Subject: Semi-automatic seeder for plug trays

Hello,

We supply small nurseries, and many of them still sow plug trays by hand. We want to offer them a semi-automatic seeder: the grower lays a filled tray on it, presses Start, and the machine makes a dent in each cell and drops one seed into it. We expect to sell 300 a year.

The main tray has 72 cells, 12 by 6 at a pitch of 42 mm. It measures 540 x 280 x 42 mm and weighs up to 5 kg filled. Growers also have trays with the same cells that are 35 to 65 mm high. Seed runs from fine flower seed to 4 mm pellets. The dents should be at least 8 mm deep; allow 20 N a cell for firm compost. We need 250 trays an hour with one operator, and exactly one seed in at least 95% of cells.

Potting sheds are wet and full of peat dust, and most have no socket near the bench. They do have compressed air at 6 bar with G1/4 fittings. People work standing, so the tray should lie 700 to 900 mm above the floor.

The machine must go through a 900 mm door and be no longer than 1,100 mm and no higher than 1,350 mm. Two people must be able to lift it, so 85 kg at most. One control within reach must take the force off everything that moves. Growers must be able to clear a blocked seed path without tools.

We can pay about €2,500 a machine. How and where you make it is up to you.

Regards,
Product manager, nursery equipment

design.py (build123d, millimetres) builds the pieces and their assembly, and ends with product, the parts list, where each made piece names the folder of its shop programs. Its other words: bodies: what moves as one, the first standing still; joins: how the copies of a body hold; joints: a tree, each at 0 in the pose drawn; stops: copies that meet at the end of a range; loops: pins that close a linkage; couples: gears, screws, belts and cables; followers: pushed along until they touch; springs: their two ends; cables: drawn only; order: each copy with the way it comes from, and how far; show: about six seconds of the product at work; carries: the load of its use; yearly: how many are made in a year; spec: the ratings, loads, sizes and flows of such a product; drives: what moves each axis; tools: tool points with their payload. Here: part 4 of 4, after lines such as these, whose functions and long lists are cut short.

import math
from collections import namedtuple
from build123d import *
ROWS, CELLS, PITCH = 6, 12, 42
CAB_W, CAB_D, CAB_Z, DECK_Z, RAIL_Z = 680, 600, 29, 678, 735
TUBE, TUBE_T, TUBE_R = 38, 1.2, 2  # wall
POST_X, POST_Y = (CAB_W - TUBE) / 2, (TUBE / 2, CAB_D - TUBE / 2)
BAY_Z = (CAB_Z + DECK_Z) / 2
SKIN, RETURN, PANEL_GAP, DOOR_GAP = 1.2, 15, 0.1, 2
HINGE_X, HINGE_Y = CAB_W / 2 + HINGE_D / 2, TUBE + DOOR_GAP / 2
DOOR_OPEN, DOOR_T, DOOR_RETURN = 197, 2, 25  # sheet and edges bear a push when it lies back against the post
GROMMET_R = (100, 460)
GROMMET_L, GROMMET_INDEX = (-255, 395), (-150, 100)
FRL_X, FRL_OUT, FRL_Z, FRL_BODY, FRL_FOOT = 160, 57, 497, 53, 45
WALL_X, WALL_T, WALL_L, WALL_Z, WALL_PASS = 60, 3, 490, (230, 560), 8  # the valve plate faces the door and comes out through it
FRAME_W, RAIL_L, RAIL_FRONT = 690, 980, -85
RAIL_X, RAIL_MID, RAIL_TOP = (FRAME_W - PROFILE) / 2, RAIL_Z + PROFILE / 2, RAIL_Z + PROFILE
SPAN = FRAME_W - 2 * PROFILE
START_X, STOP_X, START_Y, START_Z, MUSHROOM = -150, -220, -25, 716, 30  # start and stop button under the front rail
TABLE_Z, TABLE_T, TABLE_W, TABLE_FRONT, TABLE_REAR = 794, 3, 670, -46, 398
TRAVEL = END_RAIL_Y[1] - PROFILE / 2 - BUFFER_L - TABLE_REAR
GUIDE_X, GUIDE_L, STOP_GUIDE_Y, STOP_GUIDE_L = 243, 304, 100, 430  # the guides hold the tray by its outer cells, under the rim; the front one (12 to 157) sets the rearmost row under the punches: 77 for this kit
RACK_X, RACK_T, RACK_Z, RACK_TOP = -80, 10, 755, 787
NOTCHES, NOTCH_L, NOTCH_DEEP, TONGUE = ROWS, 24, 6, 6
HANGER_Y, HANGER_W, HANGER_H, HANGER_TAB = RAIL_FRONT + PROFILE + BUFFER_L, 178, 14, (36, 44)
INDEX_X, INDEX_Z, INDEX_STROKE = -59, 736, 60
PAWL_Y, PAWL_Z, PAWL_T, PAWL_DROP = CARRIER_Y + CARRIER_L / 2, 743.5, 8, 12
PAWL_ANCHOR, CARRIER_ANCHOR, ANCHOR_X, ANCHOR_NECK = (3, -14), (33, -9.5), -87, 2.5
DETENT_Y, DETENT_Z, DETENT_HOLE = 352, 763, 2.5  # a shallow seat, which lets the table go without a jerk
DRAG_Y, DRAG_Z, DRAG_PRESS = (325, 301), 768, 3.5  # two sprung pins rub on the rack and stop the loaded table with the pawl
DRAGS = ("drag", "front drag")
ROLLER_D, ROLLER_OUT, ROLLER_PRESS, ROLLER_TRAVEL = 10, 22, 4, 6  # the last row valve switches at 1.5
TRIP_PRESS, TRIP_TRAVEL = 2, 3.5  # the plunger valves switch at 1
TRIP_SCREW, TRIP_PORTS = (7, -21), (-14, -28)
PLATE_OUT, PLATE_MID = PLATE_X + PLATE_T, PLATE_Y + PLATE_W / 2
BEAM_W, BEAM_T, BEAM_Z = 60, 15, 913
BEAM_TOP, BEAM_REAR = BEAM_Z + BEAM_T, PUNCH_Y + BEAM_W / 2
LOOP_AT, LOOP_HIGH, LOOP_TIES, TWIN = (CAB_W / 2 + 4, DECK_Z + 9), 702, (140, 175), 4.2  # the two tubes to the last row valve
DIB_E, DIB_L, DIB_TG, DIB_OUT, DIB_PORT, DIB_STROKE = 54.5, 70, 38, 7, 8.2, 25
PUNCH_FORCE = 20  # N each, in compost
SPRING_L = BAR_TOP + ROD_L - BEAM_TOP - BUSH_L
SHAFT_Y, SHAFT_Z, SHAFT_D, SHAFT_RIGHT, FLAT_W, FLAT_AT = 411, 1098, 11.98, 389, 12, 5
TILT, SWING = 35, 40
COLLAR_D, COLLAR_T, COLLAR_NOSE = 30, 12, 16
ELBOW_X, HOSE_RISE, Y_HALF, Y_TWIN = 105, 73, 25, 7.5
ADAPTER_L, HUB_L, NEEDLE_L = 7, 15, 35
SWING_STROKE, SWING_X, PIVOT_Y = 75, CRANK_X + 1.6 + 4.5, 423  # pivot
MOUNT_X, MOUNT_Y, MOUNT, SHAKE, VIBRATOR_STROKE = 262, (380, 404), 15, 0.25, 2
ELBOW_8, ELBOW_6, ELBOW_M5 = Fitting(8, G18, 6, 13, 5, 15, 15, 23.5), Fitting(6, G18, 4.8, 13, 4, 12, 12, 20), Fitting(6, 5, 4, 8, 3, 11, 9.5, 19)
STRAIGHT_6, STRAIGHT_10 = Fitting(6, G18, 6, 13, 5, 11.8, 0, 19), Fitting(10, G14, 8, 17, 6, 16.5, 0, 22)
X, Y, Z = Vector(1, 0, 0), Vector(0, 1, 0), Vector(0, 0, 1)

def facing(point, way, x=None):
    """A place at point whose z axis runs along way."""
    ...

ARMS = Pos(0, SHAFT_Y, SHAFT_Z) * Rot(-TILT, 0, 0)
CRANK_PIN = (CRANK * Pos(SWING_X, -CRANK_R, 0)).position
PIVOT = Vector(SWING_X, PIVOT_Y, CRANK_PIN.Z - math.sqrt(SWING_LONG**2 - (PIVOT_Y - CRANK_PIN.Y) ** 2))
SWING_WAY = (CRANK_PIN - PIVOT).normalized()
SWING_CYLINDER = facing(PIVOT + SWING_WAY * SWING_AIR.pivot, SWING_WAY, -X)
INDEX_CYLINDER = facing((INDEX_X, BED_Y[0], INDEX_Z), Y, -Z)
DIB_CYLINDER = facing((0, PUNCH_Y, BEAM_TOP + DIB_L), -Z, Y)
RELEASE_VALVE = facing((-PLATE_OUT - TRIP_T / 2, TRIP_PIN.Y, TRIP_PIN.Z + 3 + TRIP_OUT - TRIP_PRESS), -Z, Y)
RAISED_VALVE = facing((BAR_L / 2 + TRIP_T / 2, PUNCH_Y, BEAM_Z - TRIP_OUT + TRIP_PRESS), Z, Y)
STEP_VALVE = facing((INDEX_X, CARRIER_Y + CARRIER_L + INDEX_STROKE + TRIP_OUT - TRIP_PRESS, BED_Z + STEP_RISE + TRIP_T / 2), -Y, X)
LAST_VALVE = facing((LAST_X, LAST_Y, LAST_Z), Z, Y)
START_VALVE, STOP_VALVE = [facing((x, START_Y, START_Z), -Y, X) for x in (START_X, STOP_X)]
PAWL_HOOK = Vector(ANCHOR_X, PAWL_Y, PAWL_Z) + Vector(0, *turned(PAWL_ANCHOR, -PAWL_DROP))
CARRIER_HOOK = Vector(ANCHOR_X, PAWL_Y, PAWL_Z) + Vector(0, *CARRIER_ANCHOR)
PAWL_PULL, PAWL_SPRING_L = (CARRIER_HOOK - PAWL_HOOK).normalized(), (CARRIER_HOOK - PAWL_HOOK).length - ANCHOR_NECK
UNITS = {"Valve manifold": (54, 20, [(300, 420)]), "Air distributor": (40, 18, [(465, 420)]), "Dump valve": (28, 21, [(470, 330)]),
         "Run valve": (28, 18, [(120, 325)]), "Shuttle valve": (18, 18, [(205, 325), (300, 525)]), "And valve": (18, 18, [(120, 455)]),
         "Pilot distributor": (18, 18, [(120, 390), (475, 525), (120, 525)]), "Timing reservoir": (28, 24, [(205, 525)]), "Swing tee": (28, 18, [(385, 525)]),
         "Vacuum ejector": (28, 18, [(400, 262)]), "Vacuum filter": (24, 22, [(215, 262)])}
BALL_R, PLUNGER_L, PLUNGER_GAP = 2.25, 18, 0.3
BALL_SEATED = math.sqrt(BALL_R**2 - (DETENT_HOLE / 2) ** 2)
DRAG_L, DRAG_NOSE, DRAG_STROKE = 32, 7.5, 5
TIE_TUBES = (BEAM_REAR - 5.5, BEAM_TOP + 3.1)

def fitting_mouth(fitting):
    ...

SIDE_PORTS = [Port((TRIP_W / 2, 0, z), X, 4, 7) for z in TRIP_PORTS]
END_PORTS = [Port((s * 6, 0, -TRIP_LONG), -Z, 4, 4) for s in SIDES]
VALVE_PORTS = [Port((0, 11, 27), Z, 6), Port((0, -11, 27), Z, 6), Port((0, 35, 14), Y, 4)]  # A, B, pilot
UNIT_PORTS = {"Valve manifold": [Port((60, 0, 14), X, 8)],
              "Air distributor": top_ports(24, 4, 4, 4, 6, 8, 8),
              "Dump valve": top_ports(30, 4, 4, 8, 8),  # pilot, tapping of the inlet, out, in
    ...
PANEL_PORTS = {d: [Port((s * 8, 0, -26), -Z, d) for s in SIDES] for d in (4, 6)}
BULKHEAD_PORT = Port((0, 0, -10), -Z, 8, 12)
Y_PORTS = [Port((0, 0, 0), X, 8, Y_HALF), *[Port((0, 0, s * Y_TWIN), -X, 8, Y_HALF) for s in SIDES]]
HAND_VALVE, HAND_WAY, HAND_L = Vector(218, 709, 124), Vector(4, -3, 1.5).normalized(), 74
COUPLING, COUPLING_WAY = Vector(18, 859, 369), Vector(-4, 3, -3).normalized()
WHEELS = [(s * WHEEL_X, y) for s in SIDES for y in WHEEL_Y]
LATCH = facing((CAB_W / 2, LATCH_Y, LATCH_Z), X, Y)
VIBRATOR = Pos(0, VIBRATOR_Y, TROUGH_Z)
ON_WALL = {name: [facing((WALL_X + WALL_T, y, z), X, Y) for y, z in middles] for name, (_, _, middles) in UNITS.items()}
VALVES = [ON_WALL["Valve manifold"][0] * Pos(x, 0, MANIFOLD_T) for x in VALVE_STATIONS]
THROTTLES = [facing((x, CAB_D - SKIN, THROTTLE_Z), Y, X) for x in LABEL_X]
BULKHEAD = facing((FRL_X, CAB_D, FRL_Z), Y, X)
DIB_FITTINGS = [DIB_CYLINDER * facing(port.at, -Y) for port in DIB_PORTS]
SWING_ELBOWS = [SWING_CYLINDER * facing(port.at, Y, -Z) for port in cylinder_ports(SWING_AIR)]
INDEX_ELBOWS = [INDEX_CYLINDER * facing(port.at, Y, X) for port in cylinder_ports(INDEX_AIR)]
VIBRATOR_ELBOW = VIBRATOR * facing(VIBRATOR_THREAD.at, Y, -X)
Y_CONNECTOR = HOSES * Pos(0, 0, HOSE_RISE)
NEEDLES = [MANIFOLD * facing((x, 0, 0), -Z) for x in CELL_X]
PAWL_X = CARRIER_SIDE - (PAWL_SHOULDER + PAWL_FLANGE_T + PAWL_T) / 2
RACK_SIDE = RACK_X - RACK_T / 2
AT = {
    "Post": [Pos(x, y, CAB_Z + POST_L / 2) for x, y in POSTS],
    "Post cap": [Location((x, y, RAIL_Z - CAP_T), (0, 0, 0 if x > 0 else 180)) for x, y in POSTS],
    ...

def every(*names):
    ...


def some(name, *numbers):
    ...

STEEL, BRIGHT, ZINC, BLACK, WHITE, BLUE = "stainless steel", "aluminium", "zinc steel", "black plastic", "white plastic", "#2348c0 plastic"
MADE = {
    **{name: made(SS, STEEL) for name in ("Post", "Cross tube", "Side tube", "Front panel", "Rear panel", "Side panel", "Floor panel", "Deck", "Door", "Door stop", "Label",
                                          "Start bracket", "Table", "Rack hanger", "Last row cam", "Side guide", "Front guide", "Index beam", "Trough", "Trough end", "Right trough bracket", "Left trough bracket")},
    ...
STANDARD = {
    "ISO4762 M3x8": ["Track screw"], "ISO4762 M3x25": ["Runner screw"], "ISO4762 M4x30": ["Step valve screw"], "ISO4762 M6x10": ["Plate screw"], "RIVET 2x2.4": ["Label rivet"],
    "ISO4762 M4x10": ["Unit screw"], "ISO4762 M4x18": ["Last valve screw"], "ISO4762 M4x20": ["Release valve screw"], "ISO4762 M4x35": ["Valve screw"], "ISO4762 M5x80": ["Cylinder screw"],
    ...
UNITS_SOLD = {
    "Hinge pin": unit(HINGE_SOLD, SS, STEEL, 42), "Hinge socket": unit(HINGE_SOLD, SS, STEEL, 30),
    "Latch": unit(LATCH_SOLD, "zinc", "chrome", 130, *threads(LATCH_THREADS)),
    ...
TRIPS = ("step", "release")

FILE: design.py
BODIES = {
    "frame": [],
    "door": every("Door", "Hinge socket", "Latch", "Latch screw"),
    "latch": every("Latch handle", "Latch cam", "Cam screw"),
    "table": every("Table", "Rack hanger", "Last row cam", "Spare screw", "Rack", "Rack knob", "Side guide", "Front guide", "Guide bolt", "Guide nut", "Wheel axle", "Wheel inner ring", "Wheel washer",
                   "Wheel lock washer", "Wheel screw", "Axle screw"),
    **{f"wheel {k}": [f"Wheel-{k}", *some("Wheel outer ring", 2 * k - 1, 2 * k)] for k in (1, 2, 3, 4)},
    "index": every("Index rod", "Index lock nut", "Floating joint", "Index runner", "Runner screw", "Pawl carrier", "Pawl stop", "Pawl screw", "Carrier anchor"),
    "pawl": every("Pawl", "Pawl bush", "Pawl anchor"),
    "detent": every("Detent ball"),
    **{name: [copy] for name, copy in zip(DRAGS, every("Drag pin"))},
    "start": every("Start button"),
    "stop": every("Stop button"),
    "last row plunger": every("Roller plunger"),
    **{f"{name} plunger": [copy] for name, copy in zip(TRIPS, every("Trip plunger"))},
    "dibbler": every("Dibbler rod", "Coupler", "Coupler screw", "Punch carrier", "Guide rod", "Guide rod screw", "Spring washer", "Spring bolt", "Punch strip", "Strip screw",
                     "Punch", "Punch screw", "Raised valve", "Raised collar", "Raised valve screw"),
    "raised plunger": every("Raised plunger"),
    "needle bar": every("Shaft inner ring", "Swing shaft", "Collar", "Collar screw", "Arm", "Arm screw", "Arm knob", "Manifold", "Manifold nut", "Manifold plug", "Needle adapter", "Needle hub",
                        "Cannula", "Vacuum elbow", "Vacuum collar", "Right branch", "Left branch", "Y connector", "Crank", "Crank pin", "Trip pin", "Rod end washer", "Rod end ball", "Rod end bolt"),
    "swing cylinder": every("Swing cylinder", "Swing elbow", "Swing collar"),
    "swing rod": every("Swing rod", "Swing lock nut", "Rod end"),
    "trough": every("Trough", "Trough end", "Trough screw", "Mount head", "Vibrator cap", "Vibrator body", "Vibrator washer", "Vibrator screw", "Vibrator elbow", "Vibrator collar"),
    "vibrator piston": every("Vibrator piston"),
}


def joined(how, first, second):
    """Each of first with the copy of second at the same place in its list; a single copy meets all of first."""
    return [[a, b, how] for a, b in zip(first, second * len(first) if len(second) == 1 else second)]


CROSS, SIDE = every("Cross tube"), every("Side tube")
PANEL_SEAMS = {"Front panel-1": some("Post", 1, 3) + CROSS[:2], "Rear panel-1": some("Post", 2, 4) + CROSS[2:], "Side panel-1": some("Post", 3, 4) + SIDE[2:],
               "Floor panel-1": CROSS[::2] + SIDE[::2], "Deck-1": CROSS[1::2] + SIDE[1::2], "Plate stay-1": CROSS[2:], "Plate stay-2": CROSS[:2], "Door stop-1": ["Post-2"],
               "Post-1": every("Hinge pin"), "Door-1": every("Hinge socket"), "Table-1": every("Rack hanger", "Last row cam"), "Trough-1": every("Trough end")}
JOINS = [
    *joined("weld", every("Post cap", "Foot cap"), 2 * every("Post")),
    *joined("weld", 2 * CROSS, some("Post", 1, 1, 2, 2, 3, 3, 4, 4)),
    *joined("weld", 2 * SIDE, some("Post", 1, 1, 3, 3, 2, 2, 4, 4)),
    *[join for piece, seams in PANEL_SEAMS.items() for join in joined("weld", seams, [piece])],
    *joined("rests", every("Drop tip"), ["Outlet bar-1"]), *joined("rests", every("Drop tube"), every("Drop tip")),  # each lifts out for cleaning
    *joined("snap", every("Grommet"), ["Deck-1"]),
    *joined("tie", every("Cable tie"), ["Beam-1"]), ["Post tie-1", "Post-2", "tie"],
    *joined("press", every("Rail cap"), every("Right rail", "Left rail")),
    *joined("press", every("Wheel outer ring"), sorted(2 * every("Wheel"))),
    *joined("press", every("Shaft outer ring"), every("Right plate", "Left plate")),
    *joined("press", every("Release pin", "Pawl stop", "Pawl bush", "Crank pin", "Trip pin"), every("Index cheek", "Pawl carrier", "Pawl", "Crank", "Crank")),
    *joined("press", every("Needle hub"), every("Needle adapter")),
    # claws in the push-in sockets hold the hoses
    *joined("press", every("Inlet hose", "Inlet hose", "Supply hose", "Supply hose"), every("Inlet fitting", "Hand valve", "Hand valve", "Coupling")),
    *joined("press", 2 * every("Right branch", "Left branch"), every("Vacuum elbow", "Y connector", "Y connector")),
    # within bought units
    *joined("snap", every("Inlet collar", "Index collar", "Dibbler collar", "Vacuum collar", "Swing collar", "Vibrator collar", "Raised collar"),
            every("Inlet fitting", "Index elbow", "Dibbler fitting", "Vacuum elbow", "Swing elbow", "Vibrator elbow", "Raised valve", "Raised valve")),
    *joined("press", every("Gauge face"), every("Gauge")),
    *joined("glue", every("Mount rubber"), every("Mount foot")),  # vulcanised to both foot and head
]


def joint(name, kind, on, at, axis, limits=None, moves=None, **more):
    return {"name": name, "type": kind, "on": on, "moves": moves or name, "at": list(Vector(at)), "axis": list(axis), **({"range": list(limits)} if limits else {}), **more}


def plunger(name, on, valve, pressed=0, travel=TRIP_TRAVEL):
    return joint(f"{name} plunger", "slide", on, valve.position, -Plane(valve).z_dir, (-pressed, travel - pressed))


JOINTS = [
    joint("table", "slide", "frame", (0, 0, TABLE_Z), Y, (0, TRAVEL), holds_by=["Detent ball-1", "Rack-1"]),
    *[joint(f"wheel {k + 1}", "hinge", "table", (x, y, RAIL_MID), Z) for k, (x, y) in enumerate(WHEELS)],
    joint("index", "slide", "frame", INDEX_CYLINDER.position, Y, (0, INDEX_STROKE)),
    joint("pawl", "hinge", "index", (PAWL_X, PAWL_Y, PAWL_Z), X, (0, PAWL_DROP)),
    joint("detent", "slide", "frame", (RACK_SIDE, DETENT_Y, DETENT_Z), -X, (0, BALL_R - BALL_SEATED + 0.1)),
    *[joint(name, "slide", "frame", (RACK_SIDE, y, DRAG_Z), -X, (-DRAG_PRESS, DRAG_STROKE - DRAG_PRESS)) for name, y in zip(DRAGS, DRAG_Y)],
    joint("start", "slide", "frame", START_VALVE.position, Y, (0, TRIP_TRAVEL), holds_by="hand"),  # the valve's own spring returns it
    joint("stop", "slide", "frame", STOP_VALVE.position, Y, (0, TRIP_TRAVEL), holds_by=["Stop valve-1", "Stop button-1"]),  # it latches in the valve
    joint("dibbler", "slide", "frame", DIB_CYLINDER.position, -Z, (0, DIB_STROKE)),
    joint("swing", "hinge", "frame", (0, SHAFT_Y, SHAFT_Z), X, (0, SWING), "needle bar"),
    joint("swing cylinder", "hinge", "frame", PIVOT, X, (-10, 10)),
    joint("swing rod", "slide", "swing cylinder", SWING_CYLINDER.position, SWING_WAY, (-SWING_STROKE, 0)),
    plunger("step", "frame", STEP_VALVE), plunger("last row", "frame", LAST_VALVE, travel=ROLLER_TRAVEL),
    plunger("release", "frame", RELEASE_VALVE, TRIP_PRESS), plunger("raised", "dibbler", RAISED_VALVE, TRIP_PRESS),
    joint("trough", "slide", "frame", VIBRATOR.position, Z, (-SHAKE, SHAKE), holds_by=["Mount head-1", "Mount rubber-1"]),  # the four rubber mounts flex
    joint("vibrator", "slide", "trough", VIBRATOR.position, Z, (-VIBRATOR_STROKE, VIBRATOR_STROKE), "vibrator piston"),
    joint("latch", "hinge", "door", LATCH.position, X, (0, 90), holds_by=["Latch-1", "Latch handle-1"]),  # the handle snaps into its housing and swings out before it turns
    joint("door", "hinge", "frame", (HINGE_X, HINGE_Y, BAY_Z), -Z, (0, DOOR_OPEN), holds_by="hand", after={"latch": 90}),
]


def put(pieces, *moves, **more):
    """One step of the order; the moves lead from the pieces' place outward."""
    pieces = every(pieces) if isinstance(pieces, str) else pieces
    if len(moves) == 1:
        return {"put": pieces, "from": list(moves[0].normalized()), "travel": moves[0].length, **more}
    return {"put": pieces, **({"path": [list(move) for move in moves]} if moves else {}), **more}


def axial(name, travel, *then, along=(), only=None):
    """Steps that bring each copy in along its own z axis, with the other parts of its unit."""
    steps = {}
    for k, place in enumerate(AT[name], 1):
        if only is None or k in only:
            steps.setdefault(tuple(round(c, 6) + 0.0 for c in Plane(place).z_dir), []).extend(f"{part}-{k}" for part in (name, *along))
    return [put(pieces, Vector(way) * travel, *then) for way, pieces in steps.items()]


def group(name, steps, *moves, **more):
    return [{"group": name, "steps": steps}, put(["@" + name], *moves, **more)]


THROUGH_DOOR = X * CAB_W
PLATE_STEPS = [put("Valve plate"), *[put(every(*names), X * 60) for names in (UNITS, ["Unit screw"], ["Pilot valve", "Dibbler valve", "Index valve", "Swing valve"], ["Valve screw"])]]


def framed(pan, level):
    """A level pan, and the four tubes that are clamped up to it."""
    return [put(pan), *[put([tube], way * 30) for tube, way in zip(CROSS[level::2] + SIDE[level::2], (-Y, Y, X, -X))]]


# The frame is tacked round its pans, so none has to enter a finished opening. The valve plate is piped and tried on the bench.
CABINET_STEPS = [
    *framed("Floor panel", 0), put("Plate stay", Z * 60), put(every("Front panel", "Rear panel", "Side panel"), Z * 30), *group("top", framed("Deck", 1), Z * 30),
    put(some("Post", 1, 2), X * 50), put(some("Post", 3, 4), -X * 50), put("Post cap", Z * 30), put("Foot cap", -Z * 30),
    put("Door stop", X * 40), *group("feet", [put(every("Foot stud", "Foot base")), put("Foot nut", Z * 50)], -Z * 60), put("Grommet", Z * 80), put("Label", Y * 20), put("Label rivet", Y * 20),
    put("Throttle", -Y * 100, THROUGH_DOOR), put("Throttle nut", Y * 40),
    *group("regulator", [put(every("Regulator", "Regulator knob", "Filter bowl", "Gauge", "Gauge face")), put("Bulkhead", -Y * 30), *axial("Inlet fitting", 30, along=["Inlet collar"])], Y * 50),
    put("Bulkhead nut", -Y * 100, THROUGH_DOOR), put("Regulator screw", -Y * 100, THROUGH_DOOR), put("Regulator nut", Y * 12, Z * 160),
    *group("valve plate", PLATE_STEPS, THROUGH_DOOR), put("Plate washer", THROUGH_DOOR), put("Plate screw", THROUGH_DOOR),
    # the hinge pins are welded on with the frame and the open door is dropped onto them
    *group("door", [put("Door"), put(every("Hinge pin", "Hinge socket"), X * 20), put(every("Latch", "Latch handle"), X * 50), put("Latch screw", -X * 30),
                    put("Latch cam", -X * 20), put("Cam screw", -X * 20)], -Y * 12, X * 60, turn={"at": [CAB_W / 2 - DOOR_RETURN, CAB_D - TUBE - DOOR_GAP, BAY_Z], "axis": list(Z), "angle": 3.2}),
]
CARRIER_STEPS = [
    put("Pawl carrier"), put("Pawl stop", -X * 40), *axial("Carrier anchor", 30), *group("pawl", [put("Pawl"), put("Pawl bush", X * 20), *axial("Pawl anchor", 20)], -X * 30),
    put("Pawl screw", -X * 40), put("Pawl spring", -X * 20),
]
CHEEK_STEPS = [put("Index cheek"), put("Release pin", X * 30), put(every("Detent", "Detent ball", "Drag plunger", "Drag pin"), -X * 50)]
INDEXER_STEPS = [
    put("Index beam"), put("Index bed", Z * 60), put(some("Bed screw", 1, 2), -Z * 30), put("Bed nut", Z * 30), put(every("Index track", "Index runner"), Z * 30),
    put(some("Track screw", 1, 2), Z * 30, aside={"Index runner-1": [0, INDEX_STROKE, 0]}), put(some("Track screw", 3, 4, 5), Z * 30),
    put("Step valve spacer", Z * 20), put(["Trip valve-1", "Trip plunger-1"], Z * 50), put("Step valve screw", Z * 50),
    put(every("Index cylinder", "Index rod"), -Y * 70), put("Nose nut", Y * 60, Z * 60), put("Index lock nut", Y * 40, Z * 60), put("Floating joint", Y * 15, Z * 60), *axial("Index elbow", 30, along=["Index collar"]),
    *group("carrier", CARRIER_STEPS, Y * 15, Z * 60), put("Runner screw", Z * 40), *group("cheek", CHEEK_STEPS, -X * 40), put("Cheek screw", -Z * 40), put(["Bed screw-3"], -Z * 40),
]


def end_rail_steps(k, nuts=()):
    steps = [put([f"End rail-{k}"]), put([f"Buffer nut-{k}", *nuts], X * SPAN), *axial("Buffer", 40, only=[k])]
    return [*group(f"end rail {k}", steps, Z * 60), *axial("Corner screw", 70, only=[k, k + 2])]


BUTTON_STEPS = [put("Start bracket"), put(every("Start valve", "Start button", "Stop valve"), Y * 30), put(every("Start valve nut", "Stop valve nut"), -Y * 30), put("Stop button", -Y * 30)]
RAIL_STEPS = [
    put(every("Right rail", "Left rail")), put("Slot nut", Y * RAIL_L), *end_rail_steps(1, every("Start slot nut")),
    put("Rail cap", -Y * 30), put(["Foot plate-1"], X * 20), put(["Foot plate-2"], -X * 20), *axial("Foot plate screw", 40),
    *group("indexer", INDEXER_STEPS, -Z * 80), *axial("Index beam screw", 40), *group("buttons", BUTTON_STEPS, -Z * 40), *axial("Start bracket screw", 40),
]
WHEEL_STEPS = [put("Wheel"), *[put([f"Wheel {ring} ring-{2 * k - upper}" for k in (1, 2, 3, 4) for ring in ("inner", "outer")], Z * 30) for upper in (0, 1)],
               put("Wheel axle", Z * 30), *[put(name, -Z * 30) for name in ("Wheel washer", "Wheel lock washer", "Wheel screw")]]
TABLE_STEPS = [
    put("Table"), put(every("Rack hanger", "Last row cam"), -Z * 30), put(every("Side guide", "Front guide"), Z * 30), put(every("Guide bolt", "Spare screw"), Z * 40), put("Guide nut", -Z * 20, -X * 30),
    put("Rack", Y * 15, -Z * 60, turn={"at": [RACK_X, HANGER_Y + TABLE_T, RACK_TOP - TONGUE], "axis": list(X), "angle": -6}), put("Rack knob", Y * 40),
    *group("wheels", WHEEL_STEPS, -Z * 40), put("Axle screw", Z * 30),
]
LAST_STEPS = [put("Valve bracket"), put(every("Roller valve", "Roller plunger"), -X * 30), put("Last valve screw", -X * 40)]
DIBBLER_STEPS = [
    put("Beam"), put(every("Dibbler cylinder", "Dibbler rod"), Z * 30), put("Cylinder screw", Z * 100), *axial("Dibbler fitting", 30, along=["Dibbler collar"]),
    put("Ball bush", Z * 30), put("Bush screw", Z * 40), put("Coupler", -Z * 40),
    *group("punches", [put("Punch carrier"), put("Guide rod", Z * 20), put("Guide rod screw", -Z * 40), put(every("Raised valve", "Raised plunger", "Raised collar"), X * 30),
                       put("Raised valve screw", X * 40)], -Z * 120), put("Coupler screw", -Z * 40),
    put("Return spring", Z * 60), put("Spring washer", Z * 20), put("Spring bolt", Z * 30),
    *group("punch kit", [put("Punch strip"), put("Punch", -Z * 20), put("Punch screw", Z * 30)], -Z * 30), put("Strip screw", -Z * 40),
]
ARM_WAY = Plane(ARMS).z_dir
MANIFOLD_STEPS = [
    put("Manifold"), put(["Manifold nut-1"], X * 150), put(["Manifold nut-2"], -X * 150), *axial("Manifold plug", 30), *axial("Needle adapter", 30), *axial("Needle hub", 30, along=["Cannula"]),
    *axial("Vacuum elbow", 30, along=["Vacuum collar"]), put("Y connector", ARM_WAY * 30), put(every("Right branch", "Left branch"), in_place="threaded"),
]
TROUGH_STEPS = [
    put("Trough"), put(["Trough end-1"], X * 20), put(["Trough end-2"], -X * 20), put(every("Vibrator cap", "Vibrator body", "Vibrator piston"), -Z * 30), put("Vibrator washer", Z * 40),
    put("Vibrator screw", Z * 50), *axial("Vibrator elbow", 30, along=["Vibrator collar"]), put(every("Mount foot", "Mount rubber", "Mount head"), -Z * 20), put("Trough screw", Z * 40),
    put(every("Right trough bracket", "Left trough bracket"), -Z * 60), put("Mount screw", -Z * 30),
]
GANTRY_STEPS = [
    *group("right plate", [put("Right plate"), put(["Shaft inner ring-1", "Shaft outer ring-1"], X * 20)], X * 30),
    *group("left plate", [put("Left plate"), put(["Shaft inner ring-2", "Shaft outer ring-2"], -X * 20)], -X * 30),
    *axial("Clamp washer", 20), *axial("Clamp bolt", 50), *axial("Carriage bolt", 50), *axial("Clamp nut", 20, Y * 80),
    *group("trough", TROUGH_STEPS, Y * 120), *axial("Bracket washer", 20), *axial("Bracket bolt", 50), *axial("Bracket nut", 20, Z * 150),
    *group("outlet bar", [put("Outlet bar"), put("Outlet spacer", Z * 20), put("Beam block", Z * 20), put("Outlet screw", -Z * 70)], -Y * 100),
    *group("dibbler", DIBBLER_STEPS, -Y * 100), put(some("Bar washer", 1, 2), -Y * 20), put("Beam bolt", -Y * 120),
    put("Drop tip", Z * 250), put("Receiving bar", -Y * 20, Z * 150), put(some("Bar washer", 3, 4), -Y * 20), put("Receiver bolt", -Y * 60), put("Drop tube", Z * 250),
    put("Arm", Z * 80), put("Swing shaft", -X * 820), *axial("Arm screw", 40), *axial("Collar", 60), *axial("Collar screw", 30),
    put(["Trip valve-2", "Trip plunger-2"], -X * 60), put("Release valve screw", -X * 60),
    *axial("Pivot stud", 30),
    *group("swing cylinder", [put(every("Swing cylinder", "Swing rod")), put("Swing lock nut", SWING_WAY * 30), put(every("Rod end", "Rod end ball"), SWING_WAY * 30),
                              *axial("Swing elbow", 30, along=["Swing collar"])], -X * 50), *axial("Pivot washer", 20), *axial("Pivot nut", 20),
    *group("crank", [put("Crank"), put("Trip pin", X * 40)], -X * 60), *axial("Crank pin", 50), put("Rod end washer", Z * 40), put("Rod end bolt", X * 40),
    *group("manifold", MANIFOLD_STEPS, -Plane(ARMS).y_dir * 120), *axial("Arm knob", 60),
]
# Medium thread-locker goes on what shakes or turns and has no lock nut: the screws of trough, vibrator, dibbler and rod end, pawl and profile rail, set screws, anchors, plungers and the pivot stud.
ORDER = [
    *CABINET_STEPS, *group("rail frame", RAIL_STEPS, Z * 80), put("Rail screw", Z * 60),
    # the table rolls in from the open rear end, and the rack's bevel pushes drag pins and detent ball back
    *group("table", TABLE_STEPS, Y * RAIL_L), *end_rail_steps(2),
    *group("last row valve", LAST_STEPS, Y * 80), *axial("Valve bracket screw", 60),
    *GANTRY_STEPS,
    # hoses are bent by hand and pushed into their sockets
    put("Inlet hose", in_place="threaded"), put("Hand valve", HAND_WAY * 30), put("Supply hose", in_place="threaded"), put("Coupling", COUPLING_WAY * 30), put(every("Cable tie", "Tube tie", "Post tie"), in_place="tied"),
]

End = namedtuple("End", "body at way out tube")
BEND, STUB, LANE, LANE_Z, LANE_X, ORANGE = 25, 28, 8, 704, -386, "#e8542a plastic"


def end(place, port, out=0, body="frame"):
    """A push-in port, and how far the tube runs straight out of it."""
    mouth = Plane(place * facing(Vector(port.at) + port.way * port.long, port.way))
    return End(body, mouth.origin, mouth.z_dir, out, port.tube)


def tube(start, corners, finish, colour=ORANGE, rides=0):
    """An air tube, straight between its corners and bent round each; a fourth number is a corner's own radius, and the last corners ride with the far end."""
    corners = [tuple(start.at + start.way * start.out)] * bool(start.out) + corners + [tuple(finish.at + finish.way * finish.out)] * bool(finish.out)
    points = [start.at, *[Vector(*corner[:3]) for corner in corners], finish.at]
    ways = [(b - a).normalized() for a, b in zip(points, points[1:])]
    turns = [0, *[math.tan(math.radians(a.get_angle(b)) / 2) for a, b in zip(ways, ways[1:])], 0]
    fits = [((b - a).length - 1) / (p + q or 1) for a, b, p, q in zip(points, points[1:], turns, turns[1:])]
    through = [[start.body, list(start.at), list(start.way)]]
    for k, corner in enumerate(corners, 1):
        back = turns[k] * min(fits[k - 1], fits[k], *(corner[3:] or [BEND]))
        body = finish.body if k > len(corners) - rides else "frame"
        through += [[body, list(points[k] - ways[k - 1] * back), list(ways[k - 1])], [body, list(points[k] + ways[k] * back), list(ways[k])]][: 1 + (back > 0.01)]
    return {"d": start.tube, "finish": colour, "through": through + [[finish.body, list(finish.at), list(-finish.way)]]}


def wall(name, port, copy=0):
    return end(ON_WALL[name][copy], UNIT_PORTS[name][port])


def valve(name, port):
    return end(VALVES[("index", "swing", "dibbler", "vacuum").index(name)], VALVE_PORTS[("A", "B", "pilot").index(port)])


def lead(port, level):
    """The corners that bring a tube from a port on the valve plate out to its own level in front of it."""
    sideward = abs(port.way.X) < 0.5
    foot = port.at + port.way * (STUB * sideward)
    return [tuple(foot)] * sideward + [(WALL_X + level, foot.Y, foot.Z)]


def link(start, finish, level):
    """A loop between two ports on the valve plate."""
    return tube(start, lead(start, level) + lead(finish, level)[::-1], finish)


def feed(start, level, corners, finish, colour=ORANGE, rides=0):
    """A tube from the valve plate, past its upper or lower edge, to the first of the corners."""
    return tube(start, lead(start, level) + [(WALL_X + level, *corners[0][1:3])] + corners, finish, colour, rides)


def to_throttle(start, level, z, k, port, out):
    finish = end(THROTTLES[k], PANEL_PORTS[6][port], out)
    return feed(start, level, [(finish.at.X, finish.at.Y - out, z)], finish)


def grommet(at, i, j, low, high):
    """One lane up through a grommet."""
    return [(at[0] + i * LANE, at[1] + j * LANE, z) for z in (low, high)]


def riser(i, j, low, top=765, ahead=0):
    """One lane of the bundle that leaves the deck on the left and rises outside the gantry plate."""
    x, y, z = LANE_X + i * LANE, GROMMET_L[1] + j * LANE, LANE_Z + i * LANE
    return grommet(GROMMET_L, i, j, low, z) + [(x, y, z), (x, y, top)] + [(x, y - 60, 880)] * ahead


def rear_loop(k, low):
    """From the right grommet round the rear post to the last row valve; the two tubes are tied one above the other."""
    (x, z), high = LOOP_AT, LOOP_HIGH + (k - 0.5) * TWIN
    z, y = z + (k - 0.5) * TWIN, GROMMET_R[1]
    over_deck = [(LOOP_TIES[0] - 3, y, high), (LOOP_TIES[1], y, high), (225, y, high), (260, y, high, 60), (x + 9, 495, z + 8, 45)]
    return grommet(GROMMET_R, 1, 0.5 - k, low, high) + over_deck + [(x, 555, z, 90), (x, POST_Y[1], z), (x, 610, z, 90), (x + 14, 750 - 65 * k, z + 16, 40)]


def along_beam(k):
    """The dibbler's tubes lie on the beam's rear edge, one above the other."""
    y, z = TIE_TUBES[0], TIE_TUBES[1] + 6.3 * k
    return [(LANE_X - k * LANE, y, z, 20), (-135, y, z), (-105, y - 4, z + 30 * k)][: 2 + k]


def under_beam(k):
    """The raised valve's tubes run under the beam and hang in a loop at its right end."""
    y, z = BEAM_REAR - 8 + 4.4 * k, BEAM_Z - 2.2
    return [(LANE_X + LANE, GROMMET_L[1] - 60 - LANE * (1 - k), z), (-335, y, z), (215 + 30 * k, y, z, 40), (265 + 30 * k, BEAM_REAR - 9, 895), (290 + 22 * k, BEAM_REAR - 9, 828 + 8 * k)]


def round_collar(k):
    """The release valve's tubes rise between the clamp bolts and pass behind the collar."""
    x, y, behind = RELEASE_VALVE.position.X, PLATE_MID - 0.5 + 4.5 * k, SHAFT_Y + COLLAR_D / 2 + 3 + 4.5 * k
    return [(x, y, 800), (x, y, 1050 - 2 * k), (x, behind, 1088 - 2 * k), (x, behind, RELEASE_VALVE.position.Z - TRIP_PORTS[k])]


def to_step_valve(k):
    """From the index grommet under the bed, and up beside the step valve."""
    x, z = 5 + 12 * k, 690 + 6 * k
    return grommet(GROMMET_INDEX, k - 0.5, 1.2, 600 + 15 * k, z) + [(x, 270, z), (x, 310, STEP_VALVE.position.Z)]


VIBRATOR_RUN = [(LANE_X, GROMMET_L[1] - 60, 937), (-330, 343, 946, 60), (-255, 369, 976, 50), (-202, 391, 970, 30), (-172, 405, 908, 40), (-100, 416, 918, 90)]
VACUUM_RUN = [(LANE_X - LANE - 5, GROMMET_L[1] - 59, 945, 50), (-402, 290, 992, 45), (-300, 316, 1050, 300), (-200, 345, 1112, 300), tuple((Y_CONNECTOR * Pos(-95, 0, Y_TWIN)).position) + (140,)]
RUN_TEE, RELEASE_TEE, CYCLE_TEE = [[wall("Pilot distributor", port, copy) for port in (0, 1, 2)] for copy in (0, 1, 2)]
RUN_OR, SWING_OR = [[wall("Shuttle valve", port, copy) for port in (0, 1, 2)] for copy in (0, 1)]
# Air, 6 bar: coupling, hand valve, filter-regulator, bulkhead, dump valve, distributor. The stop button feeds the dump valve's pilot from its inlet:
# pressed, it latches and vents every drive and signal. All valves return by springs and hold only by their own air, so a stop or a loss of air ends the cycle;
# air comes back softly, with the punches up, the needles forward and the pawl in, and nothing cycles until Start is pressed.
# Valve island: index, swing and dibbler cylinder, and ejector (suction through the first panel throttle, or a puff). Exhaust throttles set the speeds of index and dibbler.
# The swing is metered in the elbows of its cylinder and its valve vents freely, because the line to the cylinder also feeds the step valve and the raised valve.
# 1. Start opens the run valve, which then holds itself through a shuttle valve. Its air comes through the last row valve.
# 2. With the needles over the tubes the crank presses the release valve: suction turns into a puff, whether the machine runs or not.
# 3. Run AND release: punches down, and 0.4 s later the timer sends the needles to the trough. The swing valve holds itself through the step valve and a shuttle valve.
# 4. The raised valve is fed from that line of the swing cylinder, so the table steps only with the needles gone and the punches up.
# 5. At the end of the step the step valve vents the hold: the needles swing forward, the pawl draws back, and 2 follows.
# 6. In the last step the cam shuts the last row valve and the run valve drops. 5 and 2 still sow that row, but 3 doesn't follow, so no punch meets the tray's rim.
#    Punches up, pawl down: the table is free, and Start is dead until it has been pulled back.
TUBES = [
    # supply and stop
    tube(end(BULKHEAD, BULKHEAD_PORT, 40), lead(wall("Dump valve", 3), FRL_X - WALL_X), wall("Dump valve", 3)),
    link(wall("Dump valve", 2), wall("Air distributor", 4), 70),
    link(wall("Air distributor", 5), wall("Valve manifold", 0), 125),
    feed(wall("Dump valve", 1), 95, grommet(GROMMET_INDEX, -1.2, 0.4, 585, START_Z), end(STOP_VALVE, PANEL_PORTS[4][1], 45)),
    feed(wall("Dump valve", 0), 95, grommet(GROMMET_INDEX, -1.2, -0.4, 585, START_Z - 8), end(STOP_VALVE, PANEL_PORTS[4][0], 30)),
    # drives
    feed(valve("index", "A"), 85, grommet(GROMMET_INDEX, 1, -0.5, 635, 696), end(INDEX_ELBOWS[1], fitting_mouth(ELBOW_6), 20)),
    feed(valve("index", "B"), 115, grommet(GROMMET_INDEX, 1, 0.5, 635, 696), end(INDEX_ELBOWS[0], fitting_mouth(ELBOW_6), 20)),
    link(valve("swing", "A"), wall("Swing tee", 2), 65),
    feed(wall("Swing tee", 3), 130, riser(0, 1, 595, 780) + [(LANE_X + 2, 366, 860, 60)], end(SWING_ELBOWS[0], fitting_mouth(ELBOW_M5), 22, "swing cylinder"), rides=1),
    feed(valve("swing", "B"), 130, riser(-1, 1, 580), end(SWING_ELBOWS[1], fitting_mouth(ELBOW_M5), 20, "swing cylinder"), rides=1),
    feed(valve("dibbler", "A"), 65, riser(-1, -1, 580, ahead=1) + along_beam(1), end(DIB_FITTINGS[0], fitting_mouth(STRAIGHT_6), 30)),
    feed(valve("dibbler", "B"), 110, riser(0, -1, 595, ahead=1) + along_beam(0) + [(-100, 324, 934)], end(DIB_FITTINGS[1], fitting_mouth(STRAIGHT_6), 22), "clear"),
    to_throttle(wall("Air distributor", 3), 60, 590, 1, 1, 55),
    tube(end(THROTTLES[1], PANEL_PORTS[6][0], 90), [(-140, 460, 620), (-190, GROMMET_L[1], 620)] + riser(0, 0, 620, ahead=1) + VIBRATOR_RUN, end(VIBRATOR_ELBOW, fitting_mouth(ELBOW_6), 20, "trough"), rides=1),
    # suction and puff
    to_throttle(valve("vacuum", "B"), 85, 205, 0, 0, 70),
    to_throttle(wall("Vacuum ejector", 0), 60, 205, 0, 1, 55),
    link(valve("vacuum", "A"), wall("Vacuum ejector", 1), 105),
    tube(wall("Vacuum ejector", 2), [], wall("Vacuum filter", 0), "clear"),
    feed(wall("Vacuum filter", 1), 120, riser(-1, 0, 570, ahead=1) + VACUUM_RUN, end(Y_CONNECTOR, Y_PORTS[1], 0, "needle bar"), "clear", rides=1),
    # start, run and last row
    feed(wall("Air distributor", 0), 60, grommet(GROMMET_INDEX, 0, -0.4, 615, START_Z), end(START_VALVE, PANEL_PORTS[4][0], 40)),
    feed(RUN_OR[2], 95, grommet(GROMMET_INDEX, -0.4, -1.2, 600, START_Z - 8), end(START_VALVE, PANEL_PORTS[4][1], 30)),
    feed(wall("Air distributor", 2), 90, rear_loop(0, 600), end(LAST_VALVE, SIDE_PORTS[1], 152)),
    feed(wall("Run valve", 2), 85, rear_loop(1, 600), end(LAST_VALVE, SIDE_PORTS[0], 92)),
    link(wall("Run valve", 1), RUN_TEE[1], 55),
    link(RUN_TEE[2], RUN_OR[0], 55),
    link(RUN_OR[1], wall("Run valve", 0), 80),
    link(RUN_TEE[0], wall("And valve", 0), 55),

    # release, dibbler and timer
    feed(wall("Air distributor", 1), 130, riser(1, 1, 610) + round_collar(0), end(RELEASE_VALVE, SIDE_PORTS[0])),
    feed(RELEASE_TEE[2], 55, riser(0.55, 1.6, 602) + round_collar(1), end(RELEASE_VALVE, SIDE_PORTS[1])),
    link(RELEASE_TEE[1], valve("vacuum", "pilot"), 105),
    link(RELEASE_TEE[0], wall("And valve", 2), 100),
    link(wall("And valve", 1), CYCLE_TEE[1], 55),
    link(CYCLE_TEE[0], valve("dibbler", "pilot"), 75),
    link(CYCLE_TEE[2], wall("Timing reservoir", 1), 65),
    # swing and step
    link(wall("Timing reservoir", 0), SWING_OR[0], 65),
    link(SWING_OR[1], valve("swing", "pilot"), 70),
    feed(wall("Swing tee", 0), 55, to_step_valve(1), end(STEP_VALVE, SIDE_PORTS[1], 57)),
    feed(SWING_OR[2], 55, to_step_valve(0), end(STEP_VALVE, SIDE_PORTS[0], 45)),
    feed(wall("Swing tee", 1), 110, riser(1, 0, 635, ahead=1) + under_beam(1), end(RAISED_VALVE, END_PORTS[0], 17, "dibbler"), "clear", rides=2),
    feed(valve("index", "pilot"), 70, riser(1, -1, 610, ahead=1) + under_beam(0), end(RAISED_VALVE, END_PORTS[1], 25, "dibbler"), "clear", rides=2),
]


def sow(row):
    """The punches dent a row, the needles take their seeds while the pawl steps it under the tubes, and they swing forward to drop them."""
    idle = INDEX_STROKE - PITCH  # the pawl has risen into its notch 3 before it pushes
    moves = [({"dibbler": DIB_STROKE, "index": 0, "start": 0}, 0.4), ({"dibbler": 0, "swing": SWING}, 0.3), ({"index": idle - 3}, 0.1), ({"index": idle}, 0.1),
             ({"index": INDEX_STROKE, "table": row * PITCH}, 0.3), ({"swing": 0}, 0.4)]
    shake = [(-1) ** k for k in range(len(moves))]
    return [{"move": {**move, "vibrator": way * VIBRATOR_STROKE, "trough": -way * SHAKE}, "seconds": seconds} for (move, seconds), way in zip(moves, shake)]


product = {
    "name": "Semi-automatic plug tray seeder",
    "yearly": 300,
    "pieces": {**{name: {"folder": name.lower().replace(" ", "_"), **entry} for name, entry in MADE.items()},
               **{name: {"bought": size, "finish": STEEL} for size, names in STANDARD.items() for name in names}, **UNITS_SOLD},
    "bodies": BODIES,
    "joins": JOINS,
    "joints": JOINTS,
    "stops": [{"joint": "table", "at": 0, "between": ["Rack hanger-1", "Buffer-1"]}, {"joint": "table", "at": TRAVEL, "between": ["Table-1", "Buffer-2"]}],
    "loops": [{"between": ["swing rod", "needle bar"], "at": list(CRANK_PIN), "axis": list(X)}],
    "couples": [{"follows": f"wheel {k}", "drive": "table", "between": [f"Wheel-{k}", "Right rail-1" if k < 3 else "Left rail-1"], "friction": True} for k in (1, 2, 3, 4)],
    "followers": [{"joint": "pawl", "between": ["Pawl-1", "Release pin-1", "Rack-1"], "toward": 1},
                  {"joint": "detent", "between": ["Detent ball-1", "Rack-1"], "toward": -1},
                  *[{"joint": name, "between": [copy, "Rack-1"], "toward": -1} for name, copy in zip(DRAGS, every("Drag pin"))],
                  {"joint": "step plunger", "between": ["Trip plunger-1", "Pawl carrier-1"], "toward": -1},
                  {"joint": "last row plunger", "between": ["Roller plunger-1", "Last row cam-1"], "toward": -1},
                  {"joint": "release plunger", "between": ["Trip plunger-2", "Trip pin-1"], "toward": -1},
                  {"joint": "raised plunger", "between": ["Raised plunger-1", "Beam-1"], "toward": -1}],
    "springs": [*[{"copy": copy, "from": ["frame", list(place.position)], "to": ["dibbler", list(place.position + Z * SPRING_L)]} for copy, place in zip(every("Return spring"), AT["Return spring"])],
                {"copy": "Pawl spring-1", "from": ["pawl", list(PAWL_HOOK + PAWL_PULL * (ANCHOR_NECK / 2))], "to": ["index", list(CARRIER_HOOK - PAWL_PULL * (ANCHOR_NECK / 2))]}],
    # at 6 bar: rated draws in, peak pushes out; the index cylinder is the table's drive
    "drives": [{"joint": "dibbler", "by": every("Dibbler cylinder", "Dibbler rod"), "rated": 686, "peak": 754, "speed": 125},
               {"joint": "swing", "by": every("Swing cylinder", "Swing rod"), "rated": 10, "peak": 12, "speed": 100},
               {"joint": "index", "by": every("Index cylinder", "Index rod"), "rated": 158, "peak": 188, "speed": 140},
               {"joint": "vibrator", "by": every("Vibrator body", "Vibrator piston"), "rated": 40, "peak": 40, "speed": 1000}],
    "tools": [{"on": "Table-1", "at": [0, STOP_GUIDE_Y + ROWS * PITCH / 2, TABLE_Z], "payload_kg": 5},
              {"on": "Cannula-1", "at": list((NEEDLES[0] * Pos(0, 0, NEEDLE_L)).position), "payload_kg": 0.001}],
    "carries": [{"on": ["Table-1"], "newtons": 50 + CELLS * PUNCH_FORCE}],
    "cables": TUBES,
    "order": ORDER,
    "show": [{"move": {"start": TRIP_TRAVEL}, "seconds": 0.2}, *[step for row in (1, 2, 3, 4) for step in sow(row)]],
    "spec": {"grams": 70000, "size": [None, RAIL_L, 1200], "mates": [["Regulator-1", "G1/4"]],
             "work": [{"drive": "dibbler", "by": "fluid", "out": "dibbler", "travel": DIB_STROKE, "newtons": CELLS * PUNCH_FORCE, "rated": 754}],
             "flows": [{"of": "air", "bar": 6, "in": list(COUPLING + COUPLING_WAY * 66), "out": list((BULKHEAD * Pos(0, 0, -18)).position), "bore": 6},
                       {"of": "air", "bar": 0.5, "in": list((Y_CONNECTOR * Pos(2 - Y_HALF, 0, Y_TWIN)).position), "out": list((NEEDLES[0] * Pos(0, 0, NEEDLE_L - 2)).position), "bore": 0.5}]},
}
